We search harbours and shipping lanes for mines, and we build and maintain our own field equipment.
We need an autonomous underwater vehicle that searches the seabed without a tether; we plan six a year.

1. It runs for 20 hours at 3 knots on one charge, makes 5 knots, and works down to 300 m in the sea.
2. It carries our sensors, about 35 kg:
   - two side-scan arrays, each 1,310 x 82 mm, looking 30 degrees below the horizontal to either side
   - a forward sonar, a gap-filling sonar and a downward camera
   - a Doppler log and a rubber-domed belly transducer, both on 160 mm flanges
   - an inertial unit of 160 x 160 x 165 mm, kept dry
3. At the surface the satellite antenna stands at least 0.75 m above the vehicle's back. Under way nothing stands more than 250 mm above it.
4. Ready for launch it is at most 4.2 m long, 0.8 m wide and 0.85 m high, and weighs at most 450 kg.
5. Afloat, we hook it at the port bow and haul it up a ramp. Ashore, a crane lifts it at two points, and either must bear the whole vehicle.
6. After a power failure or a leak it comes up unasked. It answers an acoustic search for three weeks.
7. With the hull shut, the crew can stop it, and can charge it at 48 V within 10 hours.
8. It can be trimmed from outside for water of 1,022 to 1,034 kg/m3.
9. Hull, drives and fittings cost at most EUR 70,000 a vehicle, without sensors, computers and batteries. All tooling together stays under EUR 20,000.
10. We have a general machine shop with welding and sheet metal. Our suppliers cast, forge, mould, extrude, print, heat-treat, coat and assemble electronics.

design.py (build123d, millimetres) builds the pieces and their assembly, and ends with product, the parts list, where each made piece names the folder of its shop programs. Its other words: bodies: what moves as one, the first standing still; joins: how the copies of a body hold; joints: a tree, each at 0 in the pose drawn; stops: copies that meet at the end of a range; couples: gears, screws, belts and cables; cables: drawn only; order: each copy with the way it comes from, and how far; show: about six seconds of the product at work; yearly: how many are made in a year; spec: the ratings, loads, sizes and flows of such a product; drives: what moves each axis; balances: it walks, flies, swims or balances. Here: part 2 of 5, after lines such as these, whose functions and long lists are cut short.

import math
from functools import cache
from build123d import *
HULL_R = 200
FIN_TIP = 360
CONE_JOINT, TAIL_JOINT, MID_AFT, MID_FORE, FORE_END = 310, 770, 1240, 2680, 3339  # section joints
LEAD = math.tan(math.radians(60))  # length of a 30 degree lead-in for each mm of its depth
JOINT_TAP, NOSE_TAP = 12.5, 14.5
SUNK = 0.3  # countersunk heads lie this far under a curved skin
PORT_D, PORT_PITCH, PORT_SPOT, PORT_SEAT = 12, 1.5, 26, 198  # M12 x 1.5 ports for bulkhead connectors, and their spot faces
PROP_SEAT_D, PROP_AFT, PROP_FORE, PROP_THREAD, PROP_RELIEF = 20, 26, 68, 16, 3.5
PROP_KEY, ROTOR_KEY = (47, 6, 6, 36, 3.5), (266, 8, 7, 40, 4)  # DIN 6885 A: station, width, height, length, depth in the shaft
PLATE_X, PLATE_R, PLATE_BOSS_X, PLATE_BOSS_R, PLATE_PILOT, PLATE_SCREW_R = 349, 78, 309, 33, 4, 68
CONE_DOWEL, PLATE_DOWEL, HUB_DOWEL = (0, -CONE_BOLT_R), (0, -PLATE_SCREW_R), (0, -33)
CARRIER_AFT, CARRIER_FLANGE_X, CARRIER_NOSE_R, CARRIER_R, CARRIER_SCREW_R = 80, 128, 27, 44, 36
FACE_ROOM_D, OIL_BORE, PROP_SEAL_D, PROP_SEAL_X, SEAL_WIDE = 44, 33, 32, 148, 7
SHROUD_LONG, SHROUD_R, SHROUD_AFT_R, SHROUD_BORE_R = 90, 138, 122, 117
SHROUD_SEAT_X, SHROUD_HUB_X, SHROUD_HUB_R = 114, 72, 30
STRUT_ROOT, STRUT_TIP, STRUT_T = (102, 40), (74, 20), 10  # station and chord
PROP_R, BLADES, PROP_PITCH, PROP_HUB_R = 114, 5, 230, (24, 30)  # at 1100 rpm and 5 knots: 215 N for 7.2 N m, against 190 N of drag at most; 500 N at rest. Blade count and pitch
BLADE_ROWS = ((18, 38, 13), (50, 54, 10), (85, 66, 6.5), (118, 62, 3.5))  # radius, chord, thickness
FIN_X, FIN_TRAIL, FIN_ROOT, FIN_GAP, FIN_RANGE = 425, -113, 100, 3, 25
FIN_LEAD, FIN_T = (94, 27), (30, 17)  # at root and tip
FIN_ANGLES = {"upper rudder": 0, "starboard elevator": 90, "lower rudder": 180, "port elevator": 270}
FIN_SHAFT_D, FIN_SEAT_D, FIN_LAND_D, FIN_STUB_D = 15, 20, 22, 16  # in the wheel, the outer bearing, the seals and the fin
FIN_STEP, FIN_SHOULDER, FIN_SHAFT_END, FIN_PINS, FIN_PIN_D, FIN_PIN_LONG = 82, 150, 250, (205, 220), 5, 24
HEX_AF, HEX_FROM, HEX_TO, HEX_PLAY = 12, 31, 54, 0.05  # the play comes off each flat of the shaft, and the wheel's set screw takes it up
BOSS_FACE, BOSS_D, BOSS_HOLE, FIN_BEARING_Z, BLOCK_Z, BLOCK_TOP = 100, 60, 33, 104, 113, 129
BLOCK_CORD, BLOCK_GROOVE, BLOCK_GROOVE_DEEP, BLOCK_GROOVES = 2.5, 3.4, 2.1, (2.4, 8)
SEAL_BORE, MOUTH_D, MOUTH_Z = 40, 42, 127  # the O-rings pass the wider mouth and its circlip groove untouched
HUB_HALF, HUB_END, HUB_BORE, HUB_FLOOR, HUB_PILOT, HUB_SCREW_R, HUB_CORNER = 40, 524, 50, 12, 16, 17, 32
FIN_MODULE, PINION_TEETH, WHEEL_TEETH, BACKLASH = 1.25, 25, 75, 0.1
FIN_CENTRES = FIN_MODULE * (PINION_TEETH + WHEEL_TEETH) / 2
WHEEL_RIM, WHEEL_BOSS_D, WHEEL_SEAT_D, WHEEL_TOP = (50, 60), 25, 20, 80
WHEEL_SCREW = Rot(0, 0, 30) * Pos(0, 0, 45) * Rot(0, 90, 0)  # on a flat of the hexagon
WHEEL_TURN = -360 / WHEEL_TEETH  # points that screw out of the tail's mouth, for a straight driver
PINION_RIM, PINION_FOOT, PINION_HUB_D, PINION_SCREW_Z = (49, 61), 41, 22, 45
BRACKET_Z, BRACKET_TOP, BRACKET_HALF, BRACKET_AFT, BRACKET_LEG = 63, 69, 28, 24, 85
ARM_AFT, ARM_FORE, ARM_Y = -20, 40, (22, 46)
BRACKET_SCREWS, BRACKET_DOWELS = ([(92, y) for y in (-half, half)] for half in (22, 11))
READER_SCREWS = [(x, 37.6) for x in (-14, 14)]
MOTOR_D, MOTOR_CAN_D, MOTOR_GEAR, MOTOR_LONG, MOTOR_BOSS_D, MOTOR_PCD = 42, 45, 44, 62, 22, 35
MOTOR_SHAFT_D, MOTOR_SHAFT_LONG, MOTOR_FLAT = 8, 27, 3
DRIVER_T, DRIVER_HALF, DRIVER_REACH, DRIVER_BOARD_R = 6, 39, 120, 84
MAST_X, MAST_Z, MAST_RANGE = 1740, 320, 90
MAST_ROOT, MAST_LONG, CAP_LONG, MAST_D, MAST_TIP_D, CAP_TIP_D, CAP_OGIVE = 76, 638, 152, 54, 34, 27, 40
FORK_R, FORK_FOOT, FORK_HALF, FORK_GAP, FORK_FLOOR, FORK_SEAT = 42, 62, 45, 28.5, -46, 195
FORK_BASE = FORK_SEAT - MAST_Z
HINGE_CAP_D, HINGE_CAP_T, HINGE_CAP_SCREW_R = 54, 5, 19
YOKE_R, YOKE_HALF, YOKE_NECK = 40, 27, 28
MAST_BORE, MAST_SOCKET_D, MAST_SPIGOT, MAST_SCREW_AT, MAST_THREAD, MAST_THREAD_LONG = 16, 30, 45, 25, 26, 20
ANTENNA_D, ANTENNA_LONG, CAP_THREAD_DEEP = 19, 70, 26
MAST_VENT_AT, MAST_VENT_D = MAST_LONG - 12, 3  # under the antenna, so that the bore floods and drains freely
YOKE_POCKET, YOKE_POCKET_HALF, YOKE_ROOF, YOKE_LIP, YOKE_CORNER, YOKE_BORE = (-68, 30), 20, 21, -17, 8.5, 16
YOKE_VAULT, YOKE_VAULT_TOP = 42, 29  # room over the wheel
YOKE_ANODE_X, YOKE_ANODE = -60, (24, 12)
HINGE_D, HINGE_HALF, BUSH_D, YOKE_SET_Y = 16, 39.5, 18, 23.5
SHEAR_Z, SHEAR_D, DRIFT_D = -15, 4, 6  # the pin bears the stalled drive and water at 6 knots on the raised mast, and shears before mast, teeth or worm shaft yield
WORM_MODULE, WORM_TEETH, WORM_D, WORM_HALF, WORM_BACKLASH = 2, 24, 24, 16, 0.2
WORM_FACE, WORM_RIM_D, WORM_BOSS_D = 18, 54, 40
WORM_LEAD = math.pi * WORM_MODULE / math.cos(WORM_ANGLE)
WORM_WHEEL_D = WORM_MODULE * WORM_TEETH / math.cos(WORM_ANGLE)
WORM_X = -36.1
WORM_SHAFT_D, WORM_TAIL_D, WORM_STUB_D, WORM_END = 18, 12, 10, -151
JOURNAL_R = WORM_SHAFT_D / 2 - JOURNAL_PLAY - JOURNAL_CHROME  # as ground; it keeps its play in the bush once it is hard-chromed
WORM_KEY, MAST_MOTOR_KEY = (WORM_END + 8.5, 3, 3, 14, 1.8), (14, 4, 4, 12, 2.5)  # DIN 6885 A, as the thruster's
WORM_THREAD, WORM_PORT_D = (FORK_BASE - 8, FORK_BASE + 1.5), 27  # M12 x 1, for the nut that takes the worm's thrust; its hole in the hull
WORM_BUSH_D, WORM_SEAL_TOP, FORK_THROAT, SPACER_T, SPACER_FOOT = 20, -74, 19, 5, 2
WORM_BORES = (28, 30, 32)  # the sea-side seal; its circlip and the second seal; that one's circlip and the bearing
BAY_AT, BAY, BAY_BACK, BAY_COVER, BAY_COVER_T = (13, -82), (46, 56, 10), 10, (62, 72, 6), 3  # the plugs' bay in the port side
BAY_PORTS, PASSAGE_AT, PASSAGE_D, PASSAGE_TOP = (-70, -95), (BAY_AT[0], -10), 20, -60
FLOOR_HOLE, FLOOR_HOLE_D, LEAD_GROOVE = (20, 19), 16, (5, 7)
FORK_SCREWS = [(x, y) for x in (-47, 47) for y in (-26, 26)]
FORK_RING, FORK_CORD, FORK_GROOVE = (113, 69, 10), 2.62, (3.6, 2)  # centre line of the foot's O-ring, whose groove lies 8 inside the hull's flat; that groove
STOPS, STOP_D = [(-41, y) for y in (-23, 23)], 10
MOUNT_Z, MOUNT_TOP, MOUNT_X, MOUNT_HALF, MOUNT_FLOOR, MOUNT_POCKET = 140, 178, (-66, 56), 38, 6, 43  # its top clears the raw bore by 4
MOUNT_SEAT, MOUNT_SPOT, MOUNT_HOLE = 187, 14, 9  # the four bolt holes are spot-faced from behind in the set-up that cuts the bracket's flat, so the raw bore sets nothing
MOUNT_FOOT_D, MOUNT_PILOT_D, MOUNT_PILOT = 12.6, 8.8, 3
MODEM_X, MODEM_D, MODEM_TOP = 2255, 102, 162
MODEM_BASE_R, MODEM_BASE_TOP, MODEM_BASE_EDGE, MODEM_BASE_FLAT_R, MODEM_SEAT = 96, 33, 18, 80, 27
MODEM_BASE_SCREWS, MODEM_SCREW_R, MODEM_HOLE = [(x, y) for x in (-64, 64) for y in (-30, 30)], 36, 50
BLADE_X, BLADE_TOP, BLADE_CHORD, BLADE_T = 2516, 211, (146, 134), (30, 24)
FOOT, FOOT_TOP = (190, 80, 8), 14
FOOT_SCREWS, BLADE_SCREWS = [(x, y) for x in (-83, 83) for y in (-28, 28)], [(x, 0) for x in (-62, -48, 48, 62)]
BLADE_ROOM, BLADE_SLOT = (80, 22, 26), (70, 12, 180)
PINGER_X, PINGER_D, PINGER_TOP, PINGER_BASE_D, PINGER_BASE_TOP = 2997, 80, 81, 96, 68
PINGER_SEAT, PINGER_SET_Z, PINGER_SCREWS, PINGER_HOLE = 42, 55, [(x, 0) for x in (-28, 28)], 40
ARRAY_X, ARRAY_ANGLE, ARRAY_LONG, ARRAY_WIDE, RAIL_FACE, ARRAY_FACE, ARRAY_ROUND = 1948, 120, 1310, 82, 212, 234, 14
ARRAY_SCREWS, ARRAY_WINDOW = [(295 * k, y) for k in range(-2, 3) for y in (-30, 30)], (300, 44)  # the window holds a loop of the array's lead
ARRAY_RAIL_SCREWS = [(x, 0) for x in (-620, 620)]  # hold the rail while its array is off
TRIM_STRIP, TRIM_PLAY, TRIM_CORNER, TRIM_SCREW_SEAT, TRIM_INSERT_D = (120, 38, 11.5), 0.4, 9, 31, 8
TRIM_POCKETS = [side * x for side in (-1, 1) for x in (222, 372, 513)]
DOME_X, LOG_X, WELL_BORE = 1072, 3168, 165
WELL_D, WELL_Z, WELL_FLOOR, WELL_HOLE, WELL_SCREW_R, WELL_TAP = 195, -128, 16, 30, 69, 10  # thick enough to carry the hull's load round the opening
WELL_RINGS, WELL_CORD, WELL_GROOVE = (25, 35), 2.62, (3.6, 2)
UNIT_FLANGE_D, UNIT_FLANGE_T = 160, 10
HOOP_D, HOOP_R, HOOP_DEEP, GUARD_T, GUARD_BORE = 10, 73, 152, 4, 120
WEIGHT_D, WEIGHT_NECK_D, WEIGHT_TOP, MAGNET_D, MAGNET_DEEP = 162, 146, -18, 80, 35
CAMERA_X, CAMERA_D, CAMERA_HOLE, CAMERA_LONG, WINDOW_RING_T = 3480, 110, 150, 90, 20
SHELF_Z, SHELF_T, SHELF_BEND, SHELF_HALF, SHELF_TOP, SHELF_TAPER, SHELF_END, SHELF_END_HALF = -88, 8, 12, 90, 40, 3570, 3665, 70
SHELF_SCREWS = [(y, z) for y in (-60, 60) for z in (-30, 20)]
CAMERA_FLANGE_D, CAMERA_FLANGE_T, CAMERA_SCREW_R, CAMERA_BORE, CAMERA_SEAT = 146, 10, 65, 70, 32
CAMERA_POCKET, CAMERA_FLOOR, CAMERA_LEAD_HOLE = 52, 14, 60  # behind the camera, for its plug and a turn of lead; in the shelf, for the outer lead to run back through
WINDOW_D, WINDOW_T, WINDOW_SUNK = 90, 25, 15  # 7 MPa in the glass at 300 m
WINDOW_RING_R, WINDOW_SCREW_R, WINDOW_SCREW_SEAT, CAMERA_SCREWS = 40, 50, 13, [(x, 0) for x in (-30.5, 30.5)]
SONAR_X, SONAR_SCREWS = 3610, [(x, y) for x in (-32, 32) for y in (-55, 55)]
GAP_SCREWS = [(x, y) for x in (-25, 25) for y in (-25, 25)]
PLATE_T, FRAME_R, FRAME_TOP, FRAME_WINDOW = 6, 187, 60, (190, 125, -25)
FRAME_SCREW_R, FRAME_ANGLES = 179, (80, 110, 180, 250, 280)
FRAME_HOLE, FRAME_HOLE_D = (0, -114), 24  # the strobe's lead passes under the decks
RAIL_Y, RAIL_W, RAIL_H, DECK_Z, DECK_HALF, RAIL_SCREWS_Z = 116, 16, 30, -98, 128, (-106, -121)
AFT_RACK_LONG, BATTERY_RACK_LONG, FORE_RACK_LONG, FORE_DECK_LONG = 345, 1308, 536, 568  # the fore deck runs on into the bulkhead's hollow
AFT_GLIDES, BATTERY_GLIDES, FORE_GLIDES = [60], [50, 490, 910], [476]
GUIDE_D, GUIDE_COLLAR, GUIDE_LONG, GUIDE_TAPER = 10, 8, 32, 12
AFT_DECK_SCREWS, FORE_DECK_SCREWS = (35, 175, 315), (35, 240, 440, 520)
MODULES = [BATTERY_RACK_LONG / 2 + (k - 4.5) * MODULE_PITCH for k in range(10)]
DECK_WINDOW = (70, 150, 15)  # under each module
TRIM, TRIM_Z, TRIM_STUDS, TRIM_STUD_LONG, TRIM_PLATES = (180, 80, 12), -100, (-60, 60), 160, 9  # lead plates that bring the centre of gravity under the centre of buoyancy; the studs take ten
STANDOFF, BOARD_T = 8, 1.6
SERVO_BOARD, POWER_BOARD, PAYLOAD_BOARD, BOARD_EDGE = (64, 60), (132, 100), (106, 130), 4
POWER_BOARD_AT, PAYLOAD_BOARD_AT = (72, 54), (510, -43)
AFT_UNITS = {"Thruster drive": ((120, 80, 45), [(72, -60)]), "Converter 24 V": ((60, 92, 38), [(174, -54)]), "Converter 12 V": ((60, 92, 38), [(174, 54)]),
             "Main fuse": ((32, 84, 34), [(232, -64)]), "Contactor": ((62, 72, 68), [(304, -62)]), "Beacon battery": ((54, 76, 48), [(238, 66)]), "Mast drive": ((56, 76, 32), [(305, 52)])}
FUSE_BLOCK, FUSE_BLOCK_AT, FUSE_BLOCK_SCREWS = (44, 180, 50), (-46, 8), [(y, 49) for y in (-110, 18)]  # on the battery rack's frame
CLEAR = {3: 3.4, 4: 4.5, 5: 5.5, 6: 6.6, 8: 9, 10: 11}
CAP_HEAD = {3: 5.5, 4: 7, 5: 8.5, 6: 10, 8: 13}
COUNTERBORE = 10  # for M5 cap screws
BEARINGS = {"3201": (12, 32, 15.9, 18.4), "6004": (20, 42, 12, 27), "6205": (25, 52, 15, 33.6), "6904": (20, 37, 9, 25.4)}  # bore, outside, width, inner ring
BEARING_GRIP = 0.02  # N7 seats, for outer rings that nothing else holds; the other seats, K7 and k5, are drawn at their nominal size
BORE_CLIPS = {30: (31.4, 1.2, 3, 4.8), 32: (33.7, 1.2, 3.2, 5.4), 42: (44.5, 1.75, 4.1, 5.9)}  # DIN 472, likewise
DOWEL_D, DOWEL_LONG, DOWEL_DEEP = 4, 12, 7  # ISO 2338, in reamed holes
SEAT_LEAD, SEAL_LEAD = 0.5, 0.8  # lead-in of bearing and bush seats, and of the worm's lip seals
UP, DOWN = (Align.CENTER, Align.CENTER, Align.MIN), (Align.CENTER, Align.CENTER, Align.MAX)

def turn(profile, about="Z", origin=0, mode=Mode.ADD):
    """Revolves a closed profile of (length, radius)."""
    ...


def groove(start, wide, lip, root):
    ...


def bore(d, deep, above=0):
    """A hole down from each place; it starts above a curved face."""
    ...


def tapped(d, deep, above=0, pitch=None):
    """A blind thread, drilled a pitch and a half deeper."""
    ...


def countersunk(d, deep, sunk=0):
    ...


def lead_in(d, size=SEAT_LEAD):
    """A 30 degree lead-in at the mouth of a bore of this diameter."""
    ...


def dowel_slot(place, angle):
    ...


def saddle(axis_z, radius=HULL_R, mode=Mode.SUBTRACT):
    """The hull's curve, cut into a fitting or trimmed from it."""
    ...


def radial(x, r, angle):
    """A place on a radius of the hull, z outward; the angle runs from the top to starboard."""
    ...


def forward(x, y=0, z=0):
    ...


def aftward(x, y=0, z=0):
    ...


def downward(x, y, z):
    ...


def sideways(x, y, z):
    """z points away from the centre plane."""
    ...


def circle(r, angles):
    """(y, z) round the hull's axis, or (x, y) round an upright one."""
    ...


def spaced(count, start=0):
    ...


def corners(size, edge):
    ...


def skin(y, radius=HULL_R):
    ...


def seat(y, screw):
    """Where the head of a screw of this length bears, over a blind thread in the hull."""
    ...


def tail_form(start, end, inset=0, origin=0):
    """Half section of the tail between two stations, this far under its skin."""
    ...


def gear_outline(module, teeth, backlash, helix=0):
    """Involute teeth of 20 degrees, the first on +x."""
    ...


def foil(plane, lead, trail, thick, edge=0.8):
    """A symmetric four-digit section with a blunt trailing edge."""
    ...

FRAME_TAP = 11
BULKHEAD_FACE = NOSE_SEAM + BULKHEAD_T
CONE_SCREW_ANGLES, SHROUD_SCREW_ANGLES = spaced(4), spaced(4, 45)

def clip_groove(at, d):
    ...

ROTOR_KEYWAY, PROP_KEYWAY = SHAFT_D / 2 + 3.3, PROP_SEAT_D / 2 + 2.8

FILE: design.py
def make_shroud():
    """An accelerating nozzle on four struts."""
    lip = 4
    with BuildPart() as shroud:
        with BuildSketch():
            with BuildLine():
                Polyline((SHROUD_LONG * 0.62, SHROUD_BORE_R), (SHROUD_LONG * 0.25, SHROUD_BORE_R), (0, SHROUD_AFT_R - 3), (0, SHROUD_AFT_R), (SHROUD_LONG - lip, SHROUD_R))
                ThreePointArc((SHROUD_LONG - lip, SHROUD_R), (SHROUD_LONG, SHROUD_R - lip), (SHROUD_LONG - 1, SHROUD_R - 2 * lip))
                TangentArc((SHROUD_LONG * 0.62, SHROUD_BORE_R), (SHROUD_LONG - 1, SHROUD_R - 2 * lip), tangent=(1, 0))
            make_face()
        revolve(axis=Axis.X)
        turn([(SHROUD_HUB_X, 0), (SHROUD_HUB_X, SHROUD_HUB_R), (CARRIER_FLANGE_X, CARRIER_R), (CARRIER_FLANGE_X, 0)], "X")
        for a in FIN_ANGLES.values():
            loft([foil(Plane(radial(x, r, a)), chord / 2, -chord / 2, STRUT_T * t) for (x, chord), r, t in ((STRUT_ROOT, CARRIER_NOSE_R + 2, 1), (STRUT_TIP, SHROUD_R - 10, 0.7))])
        with Locations(forward(CARRIER_FLANGE_X)):
            bore(2 * CARRIER_NOSE_R + 0.5, CARRIER_FLANGE_X)
        with Locations(*[aftward(SHROUD_SEAT_X, y, z) for y, z in circle(CARRIER_SCREW_R, SHROUD_SCREW_ANGLES)]):
            bore(COUNTERBORE, 0, SHROUD_LONG / 2)
            bore(CLEAR[5], CARRIER_FLANGE_X - SHROUD_SEAT_X)
    return shroud.part


def make_propeller():
    """Right-handed, of constant pitch; the tips are cut square to run close to the shroud."""
    middle = (PROP_FORE - PROP_AFT) / 2
    with BuildPart() as blade:
        loft([foil(Plane(Pos(middle - 2, 0, r) * Rot(0, 0, -math.degrees(math.atan(2 * math.pi * r / PROP_PITCH)))), chord / 2, -chord / 2, thick, 0.6) for r, chord, thick in BLADE_ROWS])
        Cylinder(PROP_R, 4 * middle + 20, rotation=(0, 90, 0), mode=Mode.INTERSECT)
    with BuildPart() as propeller:
        turn([(0, 0), (0, PROP_HUB_R[0]), (2 * middle, PROP_HUB_R[1]), (2 * middle, 0)], "X")
        with Locations(*[Rot(a, 0, 0) for a in spaced(BLADES)]):
            add(blade.part)
        with Locations(aftward(0)):
            bore(PROP_SEAT_D, 2 * middle)
        Box(2 * middle, PROP_KEY[1] + 0.1, PROP_KEYWAY, align=(Align.MIN, Align.CENTER, Align.MIN), mode=Mode.SUBTRACT)
    return propeller.part


# ---------------------------------------------------------------- fins and their drives; origin on the hull's axis, z along the fin shaft
def make_fin():
    """All-moving; its root follows the cone."""
    with BuildPart() as fin:
        loft([foil(Plane.XY.offset(r), lead, FIN_TRAIL, thick) for r, lead, thick in zip((FIN_ROOT, FIN_TIP), FIN_LEAD, FIN_T)])
        revolve(tail_form(CONE_JOINT - 10, TAIL_JOINT, -FIN_GAP, FIN_X), Axis.X, mode=Mode.SUBTRACT)
        with Locations(downward(0, 0, FIN_SHOULDER)):
            bore(FIN_LAND_D + 1, 0, FIN_SHOULDER - FIN_ROOT)
            bore(FIN_STUB_D, FIN_SHAFT_END - FIN_SHOULDER + 4)
        with Locations(*[sideways(0, FIN_T[0], r) for r in FIN_PINS]):
            bore(FIN_PIN_D, 2 * FIN_T[0])
    return fin.part


def make_fin_shaft():
    """Bears 300 N on the fin's tip at 0.6 of its yield; the pins lie far out, where little of the bending is left."""
    r, seat_r, land, stub = FIN_SHAFT_D / 2, FIN_SEAT_D / 2, FIN_LAND_D / 2, FIN_STUB_D / 2 - 0.04
    with BuildPart() as shaft:
        turn([(HEX_FROM, 0), (HEX_FROM, HEX_AF / 2 - 0.5), (HEX_FROM + 2, r), (FIN_STEP, r), (FIN_STEP + (seat_r - r) * LEAD, seat_r), *clip_groove(FIN_BEARING_Z - 1.3, FIN_SEAT_D),
              (BLOCK_Z, seat_r), (BLOCK_Z, land), (FIN_SHOULDER - LEAD, land), (FIN_SHOULDER, land - 1), (FIN_SHOULDER, stub), (FIN_SHAFT_END - 1, stub), (FIN_SHAFT_END, stub - 1), (FIN_SHAFT_END, 0)])
        with BuildSketch(Plane.XY.offset(HEX_FROM)):
            Circle(land)
            RegularPolygon(HEX_AF / 2 - HEX_PLAY, 6, major_radius=False, rotation=WHEEL_TURN, mode=Mode.SUBTRACT)
        extrude(amount=HEX_TO + 1 - HEX_FROM, mode=Mode.SUBTRACT)
        with Locations(*[sideways(0, land, z) for z in FIN_PINS]):
            bore(FIN_PIN_D, FIN_LAND_D)
    return shaft.part


def make_seal_block():
    """Two O-rings on the shaft and two in the port; it holds the outer bearing down."""
    outer, collar, inner, long = SEAL_BORE / 2 - 0.03, MOUTH_D / 2 - 0.1, FIN_LAND_D / 2 + 0.1, BLOCK_TOP - BLOCK_Z
    neck = MOUTH_Z - BLOCK_Z + 0.2
    with BuildPart() as block:
        turn([(0, BOSS_HOLE / 2), (0, outer - 0.5), (0.5, outer), *[p for z in BLOCK_GROOVES for p in groove(z, BLOCK_GROOVE, outer, SEAL_BORE / 2 - BLOCK_GROOVE_DEEP)],
              (neck, outer), (neck, collar), (long, collar), (long, inner),
              *[p for z in BLOCK_GROOVES for p in groove(z, BLOCK_GROOVE, inner, FIN_LAND_D / 2 + BLOCK_GROOVE_DEEP)][::-1], (0.6, inner), (0.6, BOSS_HOLE / 2)])
    return block.part


HUB_THROAT = 36
WHEEL_FOOT = HUB_HALF - BEARINGS["6004"][2]


def make_drive_hub():
    """Holds the four inner bearings and the motor brackets."""
    long = HUB_END - PLATE_X
    with BuildPart() as hub:
        Box(long, 2 * HUB_HALF, 2 * HUB_HALF, align=(Align.MIN, Align.CENTER, Align.CENTER))
        with Locations(forward(long)):
            bore(HUB_BORE, long - HUB_FLOOR)
            bore(HUB_PILOT, long)
            with Locations(*circle(HUB_SCREW_R, spaced(4, 45))):
                bore(CLEAR[5], long)
            with GridLocations(2 * HUB_CORNER, 2 * HUB_CORNER, 2, 2):
                tapped(5, FRAME_TAP)
        with Locations(*[radial(FIN_X - PLATE_X, HUB_HALF, a) for a in FIN_ANGLES.values()]):
            bore(BEARINGS["6004"][1] - BEARING_GRIP, HUB_HALF - WHEEL_FOOT)
            lead_in(BEARINGS["6004"][1] - BEARING_GRIP)
            bore(HUB_THROAT, HUB_HALF - HUB_THROAT / 2 + 1)
            with Locations(*BRACKET_SCREWS):
                tapped(5, JOINT_TAP)
            with Locations(*BRACKET_DOWELS):
                bore(DOWEL_D, DOWEL_DEEP)
        with Locations(aftward(0)):
            lead_in(HUB_PILOT)
        with Locations(aftward(0, *HUB_DOWEL)):
            bore(DOWEL_D, DOWEL_DEEP)
    return hub.part


def make_fin_wheel():
    """Runs in the inner bearing and carries the encoder's ring; the fin shaft's hexagon plugs into it."""
    seat_r, boss_r, hole = WHEEL_SEAT_D / 2 + 0.005, WHEEL_BOSS_D / 2, FIN_SHAFT_D / 2 + 0.02
    teeth = gear_outline(FIN_MODULE, WHEEL_TEETH, BACKLASH)
    with BuildPart() as wheel:
        extrude(Pos(0, 0, WHEEL_RIM[0]) * teeth, amount=WHEEL_RIM[1] - WHEEL_RIM[0], dir=(0, 0, 1))
        turn([(WHEEL_FOOT, 0), (WHEEL_FOOT, seat_r - 0.5), (WHEEL_FOOT + 0.5, seat_r), (HUB_HALF, seat_r), (HUB_HALF, boss_r), (BRACKET_TOP, boss_r), (BRACKET_TOP, seat_r - 0.02),
              (WHEEL_TOP - 0.5, seat_r - 0.02), (WHEEL_TOP, seat_r - 0.5), (WHEEL_TOP, 0)])
        turn([(HEX_TO, 0), (HEX_TO, hole), (WHEEL_TOP - 0.5, hole), (WHEEL_TOP, hole + 0.5), (WHEEL_TOP, 0)], mode=Mode.SUBTRACT)
        with BuildSketch():
            RegularPolygon(HEX_AF / 2, 6, major_radius=False)
        extrude(amount=WHEEL_TOP, mode=Mode.SUBTRACT)
        with Locations(WHEEL_SCREW):
            bore(4, 0, WHEEL_BOSS_D)
    return wheel.part


def make_fin_pinion():
    teeth = gear_outline(FIN_MODULE, PINION_TEETH, BACKLASH)
    with BuildPart() as pinion:
        extrude(Pos(0, 0, PINION_RIM[0]) * teeth, amount=PINION_RIM[1] - PINION_RIM[0], dir=(0, 0, 1))
        with Locations((0, 0, PINION_FOOT)):
            Cylinder(PINION_HUB_D / 2, PINION_RIM[0] - PINION_FOOT, align=UP)
        bore(MOTOR_SHAFT_D + 0.02, 0, PINION_RIM[1])
        with Locations(forward(PINION_HUB_D / 2, 0, PINION_SCREW_Z)):
            bore(4, PINION_HUB_D / 2)
    return pinion.part


MOTOR_SCREWS = circle(MOTOR_PCD / 2, spaced(4, 45))


def make_motor_bracket():
    """An angle over the pinion, with an arm for the encoder's reader; two dowels, in a hole and a slot, set the mesh and the reader's gap."""
    fore = HUB_END - FIN_X
    with BuildPart() as bracket:
        with BuildSketch(Plane.XY.offset(BRACKET_Z)) as plan:
            Polygon((fore, -BRACKET_HALF), (fore, BRACKET_HALF), (ARM_FORE, BRACKET_HALF), (ARM_FORE, ARM_Y[1]), (ARM_AFT, ARM_Y[1]), (ARM_AFT, ARM_Y[0]), (BRACKET_AFT, ARM_Y[0]), (BRACKET_AFT, -BRACKET_HALF), align=None)
            fillet(plan.vertices().filter_by(lambda v: v.X < fore), 5.5)
        extrude(amount=BRACKET_TOP - BRACKET_Z)
        with Locations((fore, 0, HUB_HALF)):
            Box(fore - BRACKET_LEG, 2 * BRACKET_HALF, BRACKET_Z - HUB_HALF, align=(Align.MAX, Align.CENTER, Align.MIN))
        with Locations((0, 0, BRACKET_TOP)):
            for points, d in ((BRACKET_SCREWS, CLEAR[5]), (READER_SCREWS, 3), ([(FIN_CENTRES, 0)], MOTOR_BOSS_D + 0.1)):
                with Locations(*points):
                    bore(d, BRACKET_TOP - HUB_HALF)
        with Locations(*[downward(FIN_CENTRES + x, y, BRACKET_Z) for x, y in MOTOR_SCREWS]):
            countersunk(4, BRACKET_TOP - BRACKET_Z)
        with Locations(downward(*BRACKET_DOWELS[0], HUB_HALF)):
            bore(DOWEL_D, DOWEL_DEEP)
        dowel_slot(downward(*BRACKET_DOWELS[1], HUB_HALF), 90)
    return bracket.part


SERVO_HOLES, POWER_HOLES, PAYLOAD_HOLES = (corners(size, BOARD_EDGE) for size in (SERVO_BOARD, POWER_BOARD, PAYLOAD_BOARD))
DRIVER_PLACES = [Rot(0, 0, a) * Pos(DRIVER_BOARD_R, 0, 0) for a in spaced(4, 180)]


def make_driver_plate():
    """A cross for the four fin drivers; the cables pass between its arms."""
    with BuildPart() as plate:
        with BuildSketch() as flat:
            Rectangle(2 * DRIVER_REACH, 2 * DRIVER_HALF)
            Rectangle(2 * DRIVER_HALF, 2 * DRIVER_REACH)
            fillet(flat.vertices(), 4)
            Circle(HUB_BORE / 2, mode=Mode.SUBTRACT)
            with GridLocations(2 * HUB_CORNER, 2 * HUB_CORNER, 2, 2):
                Circle(CLEAR[5] / 2, mode=Mode.SUBTRACT)
        extrude(amount=DRIVER_T)
        with Locations(*[place * Pos(x, y, DRIVER_T) for place in DRIVER_PLACES for x, y in SERVO_HOLES]):
            bore(3, DRIVER_T)
    return plate.part


def bare_board(size):
    with BuildPart() as board:
        with BuildSketch():
            RectangleRounded(*size, 2)
            with Locations(*corners(size, BOARD_EDGE)):
                Circle(1.6, mode=Mode.SUBTRACT)
        extrude(amount=BOARD_T)
    return board.part


def make_servo_board():
    return bare_board(SERVO_BOARD)


def make_power_board():
    return bare_board(POWER_BOARD)


def make_payload_board():
    return bare_board(PAYLOAD_BOARD)


# ---------------------------------------------------------------- mast; origin at the hinge
HINGE_CAP_ANGLES = spaced(3)
CAP_SEAT = FORK_HALF - HINGE_CAP_T
LOWER_BEARING_TOP = FORK_BASE + BEARINGS["3201"][2]
WORM_SEALS = [WORM_SEAL_TOP - SEAL_WIDE, LOWER_BEARING_TOP + BORE_CLIPS[WORM_BORES[2]][1] + SPACER_T]  # the heights of their backs; the room between them is packed with grease
WORM_CLIPS = [z - SPACER_T for z in WORM_SEALS]  # each seal has its own, which takes the sea's 1.1 or 1.4 kN into the bracket; the lower one is also the bearing's shoulder
WORM_MOUTHS = [z + SPACER_FOOT for z in WORM_CLIPS]  # so each seal passes its circlip's groove untouched
BUSH_LONG, STOP_TAP = 11, 8
BAY_FACE = Pos(BAY_AT[0], FORK_HALF - BAY_COVER_T, BAY_AT[1]) * Rot(-90, 0, 0)
BAY_SCREWS = corners(BAY_COVER, BAY_COVER[2])


def make_mast_bracket():
    """A fork over a dry bore for the worm shaft, with a wet bay for the plugs of the antenna and the angle sensor."""
    lean = math.atan2(FORK_BASE, FORK_FOOT) + math.acos(FORK_R / math.hypot(FORK_FOOT, FORK_BASE))
    x, z = FORK_R * math.cos(lean), FORK_R * math.sin(lean)
    with BuildPart() as fork:
        with BuildSketch(Plane.XZ):
            with BuildLine():
                Polyline((-x, z), (-FORK_FOOT, FORK_BASE), (FORK_FOOT, FORK_BASE), (x, z))
                ThreePointArc((x, z), (0, FORK_R), (-x, z))
            make_face()
        extrude(amount=FORK_HALF, both=True)
        with Locations((0, 0, FORK_FLOOR)):
            Box(2 * FORK_FOOT, 2 * FORK_GAP, MAST_Z, align=UP, mode=Mode.SUBTRACT)
        with Locations(sideways(0, CAP_SEAT, 0), sideways(0, -CAP_SEAT, 0)):
            bore(HINGE_CAP_D + 0.2, 0, HINGE_CAP_T)
            bore(BUSH_D, CAP_SEAT)
        with Locations(*[sideways(u, side * CAP_SEAT, w) for side in (-1, 1) for u, w in circle(HINGE_CAP_SCREW_R, HINGE_CAP_ANGLES)]):
            bore(4, CAP_SEAT)
        with Locations(sideways(0, CAP_SEAT, SHEAR_Z)):  # under the caps; the shear pin is driven out and in through these, with the mast stowed
            bore(DRIFT_D, 2 * CAP_SEAT)
        with Locations(downward(WORM_X, 0, FORK_BASE)):
            for d, top in ((BEARINGS["3201"][1] - BEARING_GRIP, WORM_MOUTHS[1]), (WORM_BORES[1], WORM_MOUTHS[0]), (WORM_BORES[0], WORM_SEAL_TOP), (FORK_THROAT, FORK_FLOOR)):
                bore(d, top - FORK_BASE)
            lead_in(BEARINGS["3201"][1] - BEARING_GRIP)
        for seal_d, clip_d, mouth, clip in zip(WORM_BORES, WORM_BORES[1:], WORM_MOUTHS, WORM_CLIPS):
            with Locations(downward(WORM_X, 0, mouth)):
                lead_in(seal_d, SEAL_LEAD)
            with Locations((WORM_X, 0, clip)):
                bore(BORE_CLIPS[clip_d][0], BORE_CLIPS[clip_d][1] + 0.1)
        with Locations((0, 0, FORK_FLOOR)):
            with Locations((WORM_X, 0)):
                bore(WORM_BUSH_D, BUSH_LONG + 1)
                lead_in(WORM_BUSH_D)
            with Locations(FLOOR_HOLE):
                bore(FLOOR_HOLE_D, FORK_FLOOR - BAY_AT[1])
            with Locations(*STOPS):
                tapped(4, STOP_TAP)
        with BuildSketch(Plane(BAY_FACE)):
            RectangleRounded(BAY_COVER[0] + 1, BAY_COVER[1] + 1, BAY_COVER[2] + 0.5)
        extrude(amount=BAY_COVER_T, mode=Mode.SUBTRACT)
        with BuildSketch(Plane(BAY_FACE)):
            RectangleRounded(*BAY)
        extrude(amount=BAY_BACK + BAY_COVER_T - FORK_HALF, mode=Mode.SUBTRACT)
        with Locations(*[BAY_FACE * Pos(u, v) for u, v in BAY_SCREWS]):
            tapped(4, STOP_TAP + 1)
        with Locations(*[sideways(BAY_AT[0], BAY_BACK, port) for port in BAY_PORTS]):
            bore(PORT_D, BAY_BACK - PASSAGE_AT[1])
        with Locations(downward(*PASSAGE_AT, FORK_BASE)):
            bore(PASSAGE_D, PASSAGE_TOP - FORK_BASE)
        with BuildSketch(Plane.XZ.offset(-FORK_HALF)):  # the angle sensor's lead is laid into this groove
            with Locations((0, (BAY_PORTS[0] - HINGE_CAP_D / 2) / 2)):
                SlotCenterToCenter(-BAY_PORTS[0] - HINGE_CAP_D / 2, LEAD_GROOVE[0], rotation=90)
        extrude(amount=LEAD_GROOVE[1], mode=Mode.SUBTRACT)
        with BuildSketch(Plane.XY.offset(FORK_BASE)):
            for way, mode in ((1, Mode.ADD), (-1, Mode.SUBTRACT)):
                RectangleRounded(FORK_RING[0] + way * FORK_GROOVE[0], FORK_RING[1] + way * FORK_GROOVE[0], FORK_RING[2] + way * FORK_GROOVE[0] / 2, mode=mode)
        extrude(amount=FORK_GROOVE[1], mode=Mode.SUBTRACT)
        with Locations(*[downward(u, y, FORK_BASE) for u, y in FORK_SCREWS]):
            tapped(6, JOINT_TAP + 0.5)
    return fork.part


def make_bay_cover():
    with BuildPart() as cover:
        with BuildSketch():
            RectangleRounded(*BAY_COVER)
        extrude(amount=BAY_COVER_T)
        with Locations(*[(x, y, BAY_COVER_T) for x, y in BAY_SCREWS]):
            countersunk(4, BAY_COVER_T)
    return cover.part


def seal_spacer(seal_d, clip_d):
    """Backs a lip seal right up to the shaft; its foot stands on that seal's circlip."""
    nose, foot, hole = seal_d / 2 - 0.05, clip_d / 2 - 0.3, WORM_SHAFT_D / 2 + 0.25
    with BuildPart() as spacer:
        turn([(0, hole), (0, nose - 0.3), (-0.3, nose), (SPACER_FOOT - SPACER_T, nose), (SPACER_FOOT - SPACER_T, foot), (-SPACER_T, foot), (-SPACER_T, hole)])
    return spacer.part


def make_seal_spacer():
    return seal_spacer(*WORM_BORES[:2])


def make_lower_seal_spacer():
    return seal_spacer(*WORM_BORES[1:])


YOKE_SET_SEAT = 22
MAST_SCREW_TAP = MAST_SOCKET_D / 2 - YOKE_BORE / 2


def make_mast_yoke():
    """Straddles the worm and its wheel, and takes the mast on a spigot."""
    with BuildPart() as yoke:
        with BuildSketch(Plane.XZ) as side:
            Circle(YOKE_R)
            Rectangle(MAST_ROOT, 2 * YOKE_NECK, align=(Align.MAX, Align.CENTER))
            fillet(side.vertices().filter_by(lambda v: -MAST_ROOT < v.X < 0 and abs(v.Y) > 1), 10.5)
        extrude(amount=YOKE_HALF, both=True)
        turn([(-MAST_ROOT, 0), (-MAST_ROOT, MAST_SOCKET_D / 2 - 0.05), (1 - MAST_ROOT - MAST_SPIGOT, MAST_SOCKET_D / 2 - 0.05), (-MAST_ROOT - MAST_SPIGOT, MAST_SOCKET_D / 2 - 1.05), (-MAST_ROOT - MAST_SPIGOT, 0)], "X")
        with BuildSketch(Plane.XY.offset(YOKE_ROOF)):
            with Locations((sum(YOKE_POCKET) / 2, 0)):
                RectangleRounded(YOKE_POCKET[1] - YOKE_POCKET[0], 2 * YOKE_POCKET_HALF, YOKE_CORNER)
        extrude(amount=-2 * YOKE_R, mode=Mode.SUBTRACT)
        with BuildSketch():
            RectangleRounded(YOKE_VAULT, 2 * YOKE_POCKET_HALF, YOKE_CORNER)
        extrude(amount=YOKE_VAULT_TOP, mode=Mode.SUBTRACT)
        with Locations((0, 0, YOKE_LIP)):  # the worm shaft lies here when the mast stands
            Box(YOKE_R, 2 * YOKE_POCKET_HALF, YOKE_R, align=(Align.MIN, Align.CENTER, Align.MAX), mode=Mode.SUBTRACT)
        for z, d in ((0, HINGE_D), (SHEAR_Z, SHEAR_D)):
            with Locations(sideways(0, YOKE_HALF, z)):
                bore(d, 2 * YOKE_HALF)
        with Locations(aftward(-MAST_ROOT - MAST_SPIGOT)):
            bore(YOKE_BORE, MAST_ROOT + MAST_SPIGOT + YOKE_POCKET[0] + 1)
        with Locations(radial(-MAST_ROOT - MAST_SCREW_AT, MAST_SOCKET_D / 2, 0)):
            bore(5, MAST_SOCKET_D)
        with Locations(forward(YOKE_SET_SEAT, YOKE_SET_Y, 0)):
            bore(CLEAR[4], 0, YOKE_R)
            bore(4, YOKE_SET_SEAT)
        with Locations(sideways(YOKE_ANODE_X, YOKE_HALF, 0)):
            bore(5, YOKE_HALF - YOKE_BORE / 2)
    return yoke.part


MAST_SCREW_R = round((MAST_D + (MAST_TIP_D - MAST_D) * MAST_SCREW_AT / MAST_LONG) / 2, 1)
MAST_VENT = aftward(-MAST_TIP_D / 2, 0, MAST_VENT_AT)


def make_mast():
    r, end = MAST_THREAD / 2, MAST_LONG + MAST_THREAD_LONG
    with BuildPart() as mast:
        turn([(0, MAST_SOCKET_D / 2), (0, MAST_D / 2), (MAST_LONG, MAST_TIP_D / 2), *groove(MAST_LONG, 3, r, r - 1.1)[1:], (end - 1.2, r), (end, r - 1.2), (end, MAST_BORE / 2),
              (MAST_SPIGOT + 1, MAST_BORE / 2), (MAST_SPIGOT + 1, MAST_SOCKET_D / 2)])
        with Locations(forward(MAST_SCREW_R, 0, MAST_SCREW_AT), aftward(-MAST_SCREW_R, 0, MAST_SCREW_AT)):
            countersunk(5, MAST_SCREW_R, 2 * SUNK)
        with Locations(MAST_VENT):
            bore(MAST_VENT_D, MAST_TIP_D / 2, 1)
    return mast.part


CAP_ROOM = MAST_THREAD_LONG + ANTENNA_LONG


def make_antenna_cap():
    with BuildPart() as cap:
        with BuildSketch(Plane.ZX):
            with BuildLine():
                side = Polyline((CAP_LONG, 0), (CAP_ROOM + 0.3, 0), (CAP_ROOM + 0.3, ANTENNA_D / 2 + 0.5), (CAP_THREAD_DEEP, ANTENNA_D / 2 + 0.5), (CAP_THREAD_DEEP, MAST_THREAD / 2), (0, MAST_THREAD / 2), (0, MAST_TIP_D / 2), (CAP_LONG - CAP_OGIVE, CAP_TIP_D / 2))
                ogive = TangentArc(side @ 1, (CAP_LONG - 2.5, 4.5), tangent=(CAP_LONG - CAP_OGIVE, (CAP_TIP_D - MAST_TIP_D) / 2))
                TangentArc((CAP_LONG, 0), ogive @ 1, tangent=(0, 1))
            make_face()
        revolve(axis=Axis.Z)
    return cap.part


def make_hinge_cap():
    with BuildPart() as cap:
        Cylinder(HINGE_CAP_D / 2, HINGE_CAP_T, align=UP)
        chamfer(cap.edges().sort_by(Axis.Z)[-1], 0.5)
        with Locations(*[(x, y, HINGE_CAP_T) for x, y in circle(HINGE_CAP_SCREW_R, HINGE_CAP_ANGLES)]):
            countersunk(4, HINGE_CAP_T)
    return cap.part

HINGE_FLAT, HINGE_FLAT_WIDE, MAGNET = 7, 10, (6, 3)


def make_hinge_shaft():
    with BuildPart() as shaft:
        Cylinder(HINGE_D / 2 - 0.02, 2 * HINGE_HALF)
        chamfer(shaft.edges().filter_by(GeomType.CIRCLE), 0.8)
        with Locations((0, 0, HINGE_HALF)):
            bore(MAGNET[0] + 0.1, MAGNET[1])
        with Locations((HINGE_FLAT, 0, YOKE_SET_Y)):
            Box(HINGE_D, HINGE_D, HINGE_FLAT_WIDE, align=(Align.MIN, Align.CENTER, Align.CENTER), mode=Mode.SUBTRACT)
    return shaft.part


WORM_WHEEL_HALF = YOKE_POCKET_HALF - 0.2
WORM_TIP_R, WORM_ROOT_R = WORM_D / 2 + WORM_MODULE, WORM_D / 2 - 1.25 * WORM_MODULE
WORM_GROOVE_ROOT = 1.4  # width at the root; the flanks open at 20 degrees
WORM_KEY_SEAT = aftward(WORM_KEY[4] - WORM_STUB_D / 2, 0, WORM_KEY[0])
WHEEL_GAPS = spaced(WORM_TEETH, 180 / WORM_TEETH)


def wheel_flank(z, u, side):
    """The point of the wheel's flank, z off its middle plane, that the worm's thread touches at u from the worm's axis."""
    flank, r = math.tan(math.radians(20)), math.hypot(u, z)
    half = WORM_LEAD / 4 + WORM_BACKLASH / 2 + (WORM_D / 2 - r) * flank
    along = side * half + WORM_LEAD / math.tau * math.atan(z / u)
    slope = -side * flank * u / r - WORM_LEAD / math.tau * z / r**2
    contact = (WORM_D / 2 - u) / slope
    return Vector(-WORM_X - u, contact, z).rotate(Axis.Z, math.degrees((along - contact) / (WORM_WHEEL_D / 2)))


def tooth_gap():
    """One gap of the worm wheel, on +x: what the worm sweeps as the two turn."""
    with BuildPart() as gap:
        for z in (k * (WORM_FACE + 0.2) / 6 for k in range(-3, 4)):
            deepest, mouth = skin(z, WORM_TIP_R), -WORM_X - WORM_RIM_D / 2
            flanks = [[wheel_flank(z, deepest + (mouth - deepest) * k / 4, side) for k in range(5)] for side in (-1, 1)]
            root = [(-WORM_X - skin(z, WORM_TIP_R + WORM_MODULE / 4), flank[0].Y - 0.1 * side, z) for flank, side in zip(flanks, (-1, 1))]
            with BuildLine() as section:
                for flank in flanks:
                    Spline(*flank)
                Polyline(flanks[0][0], *root, flanks[1][0])
                Line(flanks[0][-1], flanks[1][-1])
            add(Face(section.wire()))
        loft()
    return gap.part


def wheel_blank():
    """Its rim is hollowed to the worm."""
    with BuildPart() as blank:
        Cylinder(WORM_RIM_D / 2, WORM_FACE)
        Torus(-WORM_X, WORM_D / 2 - WORM_MODULE, mode=Mode.SUBTRACT)
        Cylinder(WORM_BOSS_D / 2, 2 * WORM_WHEEL_HALF)
        Hole(HINGE_D / 2)
    return blank.part


def make_worm_wheel():
    """Throated, so that the worm bears along a line. Of nickel-aluminium bronze, CuAl10Ni5Fe4 R740 to EN 12163, for the sea and for teeth stronger than the shear pin."""
    gap = tooth_gap()
    with BuildPart() as wheel:
        add(wheel_blank())
        for a in WHEEL_GAPS:
            add(Rot(0, 0, a) * gap, mode=Mode.SUBTRACT)
        with Locations((0, -SHEAR_Z)):
            Hole(SHEAR_D / 2)
    return wheel.part


def worm_blank():
    r, tail, stub = JOURNAL_R, WORM_TAIL_D / 2, WORM_STUB_D / 2
    with BuildPart() as blank:
        turn([(WORM_END, 0), (WORM_END, stub - 0.5), (WORM_END + 0.5, stub), (WORM_THREAD[0] - 1, stub), (WORM_THREAD[0], tail), (LOWER_BEARING_TOP, tail),
              (LOWER_BEARING_TOP, r - 1.1), (LOWER_BEARING_TOP + 4, r),  # the seals' lead-in, to DIN 3760
              (-WORM_HALF, r), (-WORM_HALF, WORM_TIP_R), (WORM_HALF, WORM_TIP_R), (WORM_HALF, 0)])
    return blank.part


def make_worm_shaft():
    """One start, right-handed; at under 5 degrees of lead it holds the mast without power. Its journal and seal land are ground and hard-chromed."""
    mouth = WORM_GROOVE_ROOT / 2 + (WORM_TIP_R + 0.2 - WORM_ROOT_R) * math.tan(math.radians(20))
    with BuildPart() as one_turn:
        with BuildLine() as path:
            Helix(WORM_LEAD, WORM_LEAD, WORM_D / 2)
        with BuildSketch(Plane.XZ):
            Polygon((WORM_ROOT_R, -WORM_GROOVE_ROOT / 2), (WORM_TIP_R + 0.2, -mouth), (WORM_TIP_R + 0.2, mouth), (WORM_ROOT_R, WORM_GROOVE_ROOT / 2), align=None)
        sweep(path=path.line, is_frenet=True)
    with BuildPart() as shaft:
        add(worm_blank())
        for k in range(-3, 3):
            add(Pos(0, 0, k * WORM_LEAD) * one_turn.part, mode=Mode.SUBTRACT)
        with BuildSketch(Plane(WORM_KEY_SEAT)):
            SlotOverall(WORM_KEY[3], WORM_KEY[1])
        extrude(amount=WORM_KEY[2], mode=Mode.SUBTRACT)
    return shaft.part


MOUNT_WINDOW_Z, MOUNT_WINDOW_D = 21, 20  # for the hub's set screw, and to see the tenon enter, from the tube's aft end


def make_motor_mount():
    """Hangs the gearmotor under the worm shaft. Its four feet stand on the hull's spot faces, with their pilots in the bolt holes. Origin on its underside."""
    top, foot, pilot = MOUNT_TOP - MOUNT_Z, MOUNT_SEAT - MOUNT_Z, MOUNT_PILOT_D / 2
    high = foot + MOUNT_PILOT
    with BuildPart() as post:
        turn([(top, 0), (top, MOUNT_FOOT_D / 2), (foot, MOUNT_FOOT_D / 2), (foot, pilot), (high - SEAT_LEAD * LEAD, pilot), (high, pilot - SEAT_LEAD), (high, 0)])
    with BuildPart() as mount:
        with BuildSketch():
            with Locations((sum(MOUNT_X) / 2, 0)):
                RectangleRounded(MOUNT_X[1] - MOUNT_X[0], 2 * MOUNT_HALF, 6)
        extrude(amount=top)
        with Locations(*FORK_SCREWS):
            add(post.part)
        with Locations((0, 0, high)):
            for points, d, deep in (([(WORM_X, 0)], MOUNT_POCKET, high - MOUNT_FLOOR), ([(WORM_X, 0)], MOTOR_BOSS_D + 0.1, high), ([PASSAGE_AT], PASSAGE_D, high),
                                    (FORK_SCREWS, CLEAR[6], high), ([(WORM_X + x, y) for x, y in MOTOR_SCREWS], CLEAR[4], high)):
                with Locations(*points):
                    bore(d, deep)
        with Locations(aftward(MOUNT_X[0], 0, MOUNT_WINDOW_Z)):
            bore(MOUNT_WINDOW_D, WORM_X - MOUNT_X[0])
    return mount.part


# ---------------------------------------------------------------- fittings on the hull; origin on its top line
SCREW_RECESS = 6


def saddle_screws(points, screw):
    with Locations(*[(x, y, seat(y, screw) - HULL_R) for x, y in points]):
        bore(COUNTERBORE, 0, HULL_R / 2)
        bore(CLEAR[5], screw)


def screws_from_below(points, seat_z):
    with Locations(*[downward(x, y, seat_z) for x, y in points]):
        bore(COUNTERBORE, 0, HULL_R / 4)
        bore(CLEAR[5], HULL_R / 4)


MODEM_SCREWS, MODEM_SCREW_SEAT = circle(MODEM_SCREW_R, spaced(4, 45)), 10


def make_modem_base():
    low = skin(MODEM_BASE_R) - HULL_R - 1
    with BuildPart() as base:
        turn([(low, MODEM_HOLE / 2), (low, MODEM_BASE_R), (MODEM_BASE_EDGE, MODEM_BASE_R), (MODEM_BASE_TOP, MODEM_BASE_FLAT_R), (MODEM_BASE_TOP, MODEM_D / 2 + 0.2), (MODEM_SEAT, MODEM_D / 2 + 0.2), (MODEM_SEAT, MODEM_HOLE / 2)])
        saddle(-HULL_R)
        saddle_screws(MODEM_BASE_SCREWS, 20)
        screws_from_below(MODEM_SCREWS, MODEM_SCREW_SEAT)
    return base.part


def make_pinger_base():
    r, low = PINGER_BASE_D / 2, skin(PINGER_BASE_D / 2) - HULL_R - 1
    with BuildPart() as base:
        turn([(low, PINGER_HOLE / 2), (low, r), (PINGER_BASE_TOP - 2, r), (PINGER_BASE_TOP, r - 2), (PINGER_BASE_TOP, PINGER_D / 2 + 0.1), (PINGER_SEAT, PINGER_D / 2 + 0.1), (PINGER_SEAT, PINGER_HOLE / 2)])
        saddle(-HULL_R)
        saddle_screws(PINGER_SCREWS, 30)
        with Locations(sideways(0, r, PINGER_SET_Z)):
            bore(5, r / 2)
    return base.part


def make_blade_foot():
    with BuildPart() as foot:
        with BuildSketch(Plane.XY.offset(FOOT_TOP)):
            RectangleRounded(*FOOT)
            Circle(PORT_SPOT / 2, mode=Mode.SUBTRACT)
        extrude(amount=-2 * FOOT_TOP)
        chamfer(foot.faces().sort_by(Axis.Z)[-1].outer_wire().edges(), 1)
        saddle(-HULL_R)
        saddle_screws(FOOT_SCREWS, 16)
        screws_from_below(BLADE_SCREWS, SCREW_RECESS)
    return foot.part


INSERT_D, INSERT_LONG = 6, 10


def make_blade():
    """The radome of the radio antenna. Origin on its underside."""
    with BuildPart() as blade:
        for z, chord, thick in zip((0, BLADE_TOP - FOOT_TOP), BLADE_CHORD, BLADE_T):
            with BuildSketch(Plane.XY.offset(z)):
                RectangleRounded(chord, thick, thick / 2 - 2)
        loft(ruled=True)
        fillet(blade.faces().sort_by(Axis.Z)[-1].edges(), 5)
        for (long, wide, high), play in ((BLADE_ROOM, 0), (BLADE_SLOT, 0.4)):
            Box(long + play, wide + play, high, align=UP, mode=Mode.SUBTRACT)
        with Locations(*[downward(x, y, 0) for x, y in BLADE_SCREWS]):
            bore(INSERT_D, INSERT_LONG + 2)
    return blade.part


TRIM_POCKET = (TRIM_STRIP[0] + 2 * TRIM_PLAY, TRIM_STRIP[1] + TRIM_CORNER + 1, TRIM_CORNER)  # it runs out through the rail's edge
TRIM_FLOOR = TRIM_STRIP[1] - ARRAY_WIDE / 2


def trim_seat(x):
    """The middle of a pocket's back wall, z outward."""
    return sideways(x, TRIM_FLOOR, (RAIL_FACE - HULL_R) / 2)


def make_array_rail():
    with BuildPart() as rail:
        with BuildSketch(Plane.XY.offset(RAIL_FACE - HULL_R)):
            SlotOverall(ARRAY_LONG, ARRAY_WIDE)
            SlotOverall(*ARRAY_WINDOW, mode=Mode.SUBTRACT)
            with Locations(*ARRAY_SCREWS):
                Circle(CLEAR[5] / 2, mode=Mode.SUBTRACT)
            with Locations(*[(x, TRIM_FLOOR - TRIM_POCKET[1] / 2) for x in TRIM_POCKETS]):
                RectangleRounded(*TRIM_POCKET, mode=Mode.SUBTRACT)
        extrude(amount=-ARRAY_WIDE / 4)
        saddle(-HULL_R)
        saddle_screws(ARRAY_RAIL_SCREWS, 12)
        with Locations(*[trim_seat(x) for x in TRIM_POCKETS]):
            tapped(TRIM_INSERT_D, INSERT_LONG + 2)
    return rail.part


# ---------------------------------------------------------------- in the wells; the drop weight's origin on the well's floor
def make_guard_ring():
    with BuildPart() as ring:
        with BuildSketch():
            Circle(WELL_BORE / 2 - 1)
            Circle(GUARD_BORE / 2, mode=Mode.SUBTRACT)
            for points, d in ((circle(WELL_SCREW_R, spaced(4)), CLEAR[5]), (circle(HOOP_R, spaced(4, 45)), HOOP_D + 0.2)):
                with Locations(*points):
                    Circle(d / 2, mode=Mode.SUBTRACT)
        extrude(amount=GUARD_T)
    return ring.part


HOOP_LEG = HOOP_DEEP - UNIT_FLANGE_T - 1 - HOOP_R


def hoop(leg):
    with BuildPart() as bent:
        with BuildLine(Plane.XZ) as path:
            Line((-HOOP_R, 0), (-HOOP_R, -leg))
            ThreePointArc((-HOOP_R, -leg), (0, -leg - HOOP_R), (HOOP_R, -leg))
            Line((HOOP_R, -leg), (HOOP_R, 0))
        with BuildSketch():
            with Locations((-HOOP_R, 0)):
                Circle(HOOP_D / 2)
        sweep(path=path.line)
    return bent.part


def make_outer_hoop():
    return hoop(HOOP_LEG)


def make_inner_hoop():
    return hoop(HOOP_LEG - HOOP_D)


def weight_blank():
    with BuildPart() as blank:
        turn([(-MAGNET_DEEP, 0), (-MAGNET_DEEP, MAGNET_D / 2 + 1), (WEIGHT_TOP, MAGNET_D / 2 + 1), (WEIGHT_TOP, WEIGHT_NECK_D / 2), (-MAGNET_DEEP, WEIGHT_NECK_D / 2),
              (-MAGNET_DEEP, WEIGHT_D / 2), (-HULL_R - WELL_Z - 0.5, WEIGHT_D / 2), (-HULL_R - WELL_Z - 0.5, 0)])
    return blank.part


def make_drop_weight():
    """Hangs on the release magnet; when it falls the vehicle rises."""
    with BuildPart() as weight:
        add(weight_blank())
        saddle(-WELL_Z, mode=Mode.INTERSECT)
    return weight.part


# ---------------------------------------------------------------- in the nose
CAMERA_FLANGE_SCREWS, WINDOW_SCREWS = circle(CAMERA_SCREW_R, spaced(4, 45)), circle(WINDOW_SCREW_R, spaced(6))
SHELF_HOLES = [(CAMERA_X, 0, CAMERA_LEAD_HOLE), *[(SONAR_X + x, y, CLEAR[5]) for x, y in SONAR_SCREWS]]


def make_nose_shelf():
    """Carries the camera and the two nose sonars. Origin on the bulkhead's face, at the height of its underside."""
    taper, end = SHELF_TAPER - BULKHEAD_FACE, SHELF_END - BULKHEAD_FACE
    with BuildPart() as shelf:
        with BuildSketch(Plane.XZ) as side:
            Polygon((0, 0), (end, 0), (end, SHELF_T), (SHELF_T, SHELF_T), (SHELF_T, SHELF_TOP - SHELF_Z), (0, SHELF_TOP - SHELF_Z), align=None)
            fillet(side.vertices().sort_by_distance((SHELF_T, SHELF_T, 0))[0], SHELF_BEND)
            fillet(side.vertices().sort_by_distance((0, 0, 0))[0], SHELF_BEND + SHELF_T)
        extrude(amount=SHELF_HALF, both=True)
        with BuildSketch():
            Polygon((0, -SHELF_HALF), (taper, -SHELF_HALF), (end, -SHELF_END_HALF), (end, SHELF_END_HALF), (taper, SHELF_HALF), (0, SHELF_HALF), align=None)
        extrude(amount=HULL_R, mode=Mode.INTERSECT)
        with Locations((-BULKHEAD_FACE, 0, SHELF_T)):
            for x, y, d in SHELF_HOLES + [(CAMERA_X + x, y, 5) for x, y in CAMERA_FLANGE_SCREWS]:
                with Locations((x, y)):
                    bore(d, SHELF_T)
            with Locations(*[(SONAR_X + x, y) for x, y in GAP_SCREWS]):
                countersunk(5, SHELF_T)
        with Locations(*[forward(SHELF_T, y, z - SHELF_Z) for y, z in SHELF_SCREWS]):
            bore(CLEAR[8], SHELF_T)
    return shelf.part


WINDOW_SEAT = WINDOW_SUNK - CAMERA_LONG


def make_camera_housing():
    """Origin on its top face; it looks down."""
    with BuildPart() as housing:
        turn([(0, 0), (0, CAMERA_FLANGE_D / 2), (-CAMERA_FLANGE_T, CAMERA_FLANGE_D / 2), (-CAMERA_FLANGE_T, CAMERA_D / 2), (-CAMERA_LONG, CAMERA_D / 2), (-CAMERA_LONG, WINDOW_D / 2 + 0.2),
              (WINDOW_SEAT, WINDOW_D / 2 + 0.2), (WINDOW_SEAT, CAMERA_BORE / 2), (-CAMERA_SEAT, CAMERA_BORE / 2), (-CAMERA_SEAT, CAMERA_POCKET / 2), (-CAMERA_FLOOR, CAMERA_POCKET / 2), (-CAMERA_FLOOR, 0)])
        turn(groove(WINDOW_SEAT, WELL_GROOVE[1], WINDOW_RING_R - WELL_GROOVE[0] / 2, WINDOW_RING_R + WELL_GROOVE[0] / 2), mode=Mode.SUBTRACT)
        bore(PORT_D, CAMERA_FLOOR)
        with Locations(*CAMERA_FLANGE_SCREWS):
            bore(CLEAR[5], CAMERA_FLANGE_T)
        with Locations(*[downward(x, y, -CAMERA_LONG) for x, y in WINDOW_SCREWS]):
            tapped(4, STOP_TAP + 1.5)
        with Locations(*[downward(x, y, -CAMERA_SEAT) for x, y in CAMERA_SCREWS]):
            tapped(3, STOP_TAP)
    return housing.part


def make_window_ring():
    recess, glass = WINDOW_T - WINDOW_SUNK, WINDOW_D / 2 + 0.2
    with BuildPart() as ring:
        turn([(recess, CAMERA_BORE / 2), (recess, glass), (0, glass), (0, CAMERA_D / 2), (WINDOW_RING_T, CAMERA_D / 2), (WINDOW_RING_T, CAMERA_BORE / 2 + 6), (WINDOW_RING_T - 6, CAMERA_BORE / 2)])
        with Locations(*[(x, y, WINDOW_SCREW_SEAT) for x, y in WINDOW_SCREWS]):
            bore(CAP_HEAD[4] + 0.5, 0, WINDOW_RING_T)
            bore(CLEAR[4], WINDOW_SCREW_SEAT)
    return ring.part


# ---------------------------------------------------------------- racks
RAIL_ENDS = [(y, z) for y in (-RAIL_Y, RAIL_Y) for z in RAIL_SCREWS_Z]
RAIL_TAP = 16
GUIDES, GUIDE_DEEP = RAIL_ENDS[::2], GUIDE_LONG - GUIDE_COLLAR + 2
TRIM_HOLES = [(y, TRIM_Z) for y in TRIM_STUDS]


def make_rack_frame():
    """x across the hull, y up; the cables pass over its top. One carries the trim plates, and one the batteries' fuses."""
    with BuildPart() as frame:
        with BuildSketch() as flat:
            Circle(FRAME_R)
            with Locations((0, FRAME_TOP)):
                Rectangle(2 * HULL_R, HULL_R, align=(Align.CENTER, Align.MIN), mode=Mode.SUBTRACT)
            fillet(flat.vertices().filter_by(lambda v: v.Y > FRAME_TOP - 1), 8)
            with Locations((0, FRAME_WINDOW[2])):
                RectangleRounded(*FRAME_WINDOW[:2], 20, mode=Mode.SUBTRACT)
            for points, d in ((circle(FRAME_SCREW_R, FRAME_ANGLES) + FUSE_BLOCK_SCREWS, CLEAR[5]), (TRIM_HOLES, 10), ([FRAME_HOLE], FRAME_HOLE_D)):
                with Locations(*points):
                    Circle(d / 2, mode=Mode.SUBTRACT)
        extrude(amount=PLATE_T)
        with Locations(*[(y, z, PLATE_T) for y, z in RAIL_ENDS]):
            countersunk(6, PLATE_T)
    return frame.part


def rack_rail(long, screws, end, glides):
    """Origin at the aft end of its top face."""
    with BuildPart() as rail:
        Box(long, RAIL_W, RAIL_H, align=(Align.MIN, Align.CENTER, Align.MAX))
        with Locations(*[(x, 0) for x in screws]):
            tapped(6, RAIL_TAP)
        with Locations(*[(forward if end else aftward)(end, 0, z - DECK_Z) for z in RAIL_SCREWS_Z], *[downward(x, 0, -RAIL_H) for x in glides]):
            tapped(6, RAIL_TAP)
    return rail.part


def make_aft_rail():
    return rack_rail(AFT_RACK_LONG, AFT_DECK_SCREWS, AFT_RACK_LONG, AFT_GLIDES)


GUIDE_HOLE = aftward(0, 0, RAIL_SCREWS_Z[0] - DECK_Z)


def make_battery_rail():
    with BuildPart() as rail:
        add(rack_rail(BATTERY_RACK_LONG, MODULES, BATTERY_RACK_LONG, BATTERY_GLIDES))
        with Locations(GUIDE_HOLE):
            bore(GUIDE_D, GUIDE_DEEP)
    return rail.part


def make_fore_rail():
    return rack_rail(FORE_RACK_LONG, FORE_DECK_SCREWS, 0, FORE_GLIDES)


def on_rails(stations):
    return [(x, y) for x in stations for y in (-RAIL_Y, RAIL_Y)]


def unit_screws(size):
    """Four under a large unit, two under a narrow one."""
    return corners(size, 10) if size[0] > 70 else [(0, y) for y in (10 - size[1] / 2, size[1] / 2 - 10)]


def deck_screws(units):
    return [(x + u, y + v) for size, places in units.values() for x, y in places for u, v in unit_screws(size)]


def deck_outline(long, stations, units, windows=()):
    with BuildSketch() as flat:
        RectangleRounded(long - 1, 2 * DECK_HALF, 4, align=(Align.MIN, Align.CENTER))
        for points, d in ((on_rails(stations), CLEAR[6]), (deck_screws(units), CLEAR[5])):
            if points:
                with Locations(*points):
                    Circle(d / 2, mode=Mode.SUBTRACT)
        for x in windows:
            with Locations((x, 0)):
                RectangleRounded(*DECK_WINDOW, mode=Mode.SUBTRACT)
    return flat.sketch


AFT_STANDOFFS = [(POWER_BOARD_AT[0] + x, POWER_BOARD_AT[1] + y) for x, y in POWER_HOLES]
FORE_STANDOFFS = [(PAYLOAD_BOARD_AT[0] + x, PAYLOAD_BOARD_AT[1] + y) for x, y in PAYLOAD_HOLES]


def make_aft_deck():
    with BuildPart() as deck:
        extrude(deck_outline(AFT_RACK_LONG, AFT_DECK_SCREWS, AFT_UNITS), amount=PLATE_T)
        with Locations(*[(x, y, PLATE_T) for x, y in AFT_STANDOFFS]):
            bore(3, PLATE_T)
    return deck.part


def make_battery_deck():
    with BuildPart() as deck:
        extrude(deck_outline(BATTERY_RACK_LONG, MODULES, {}, MODULES), amount=PLATE_T)
    return deck.part
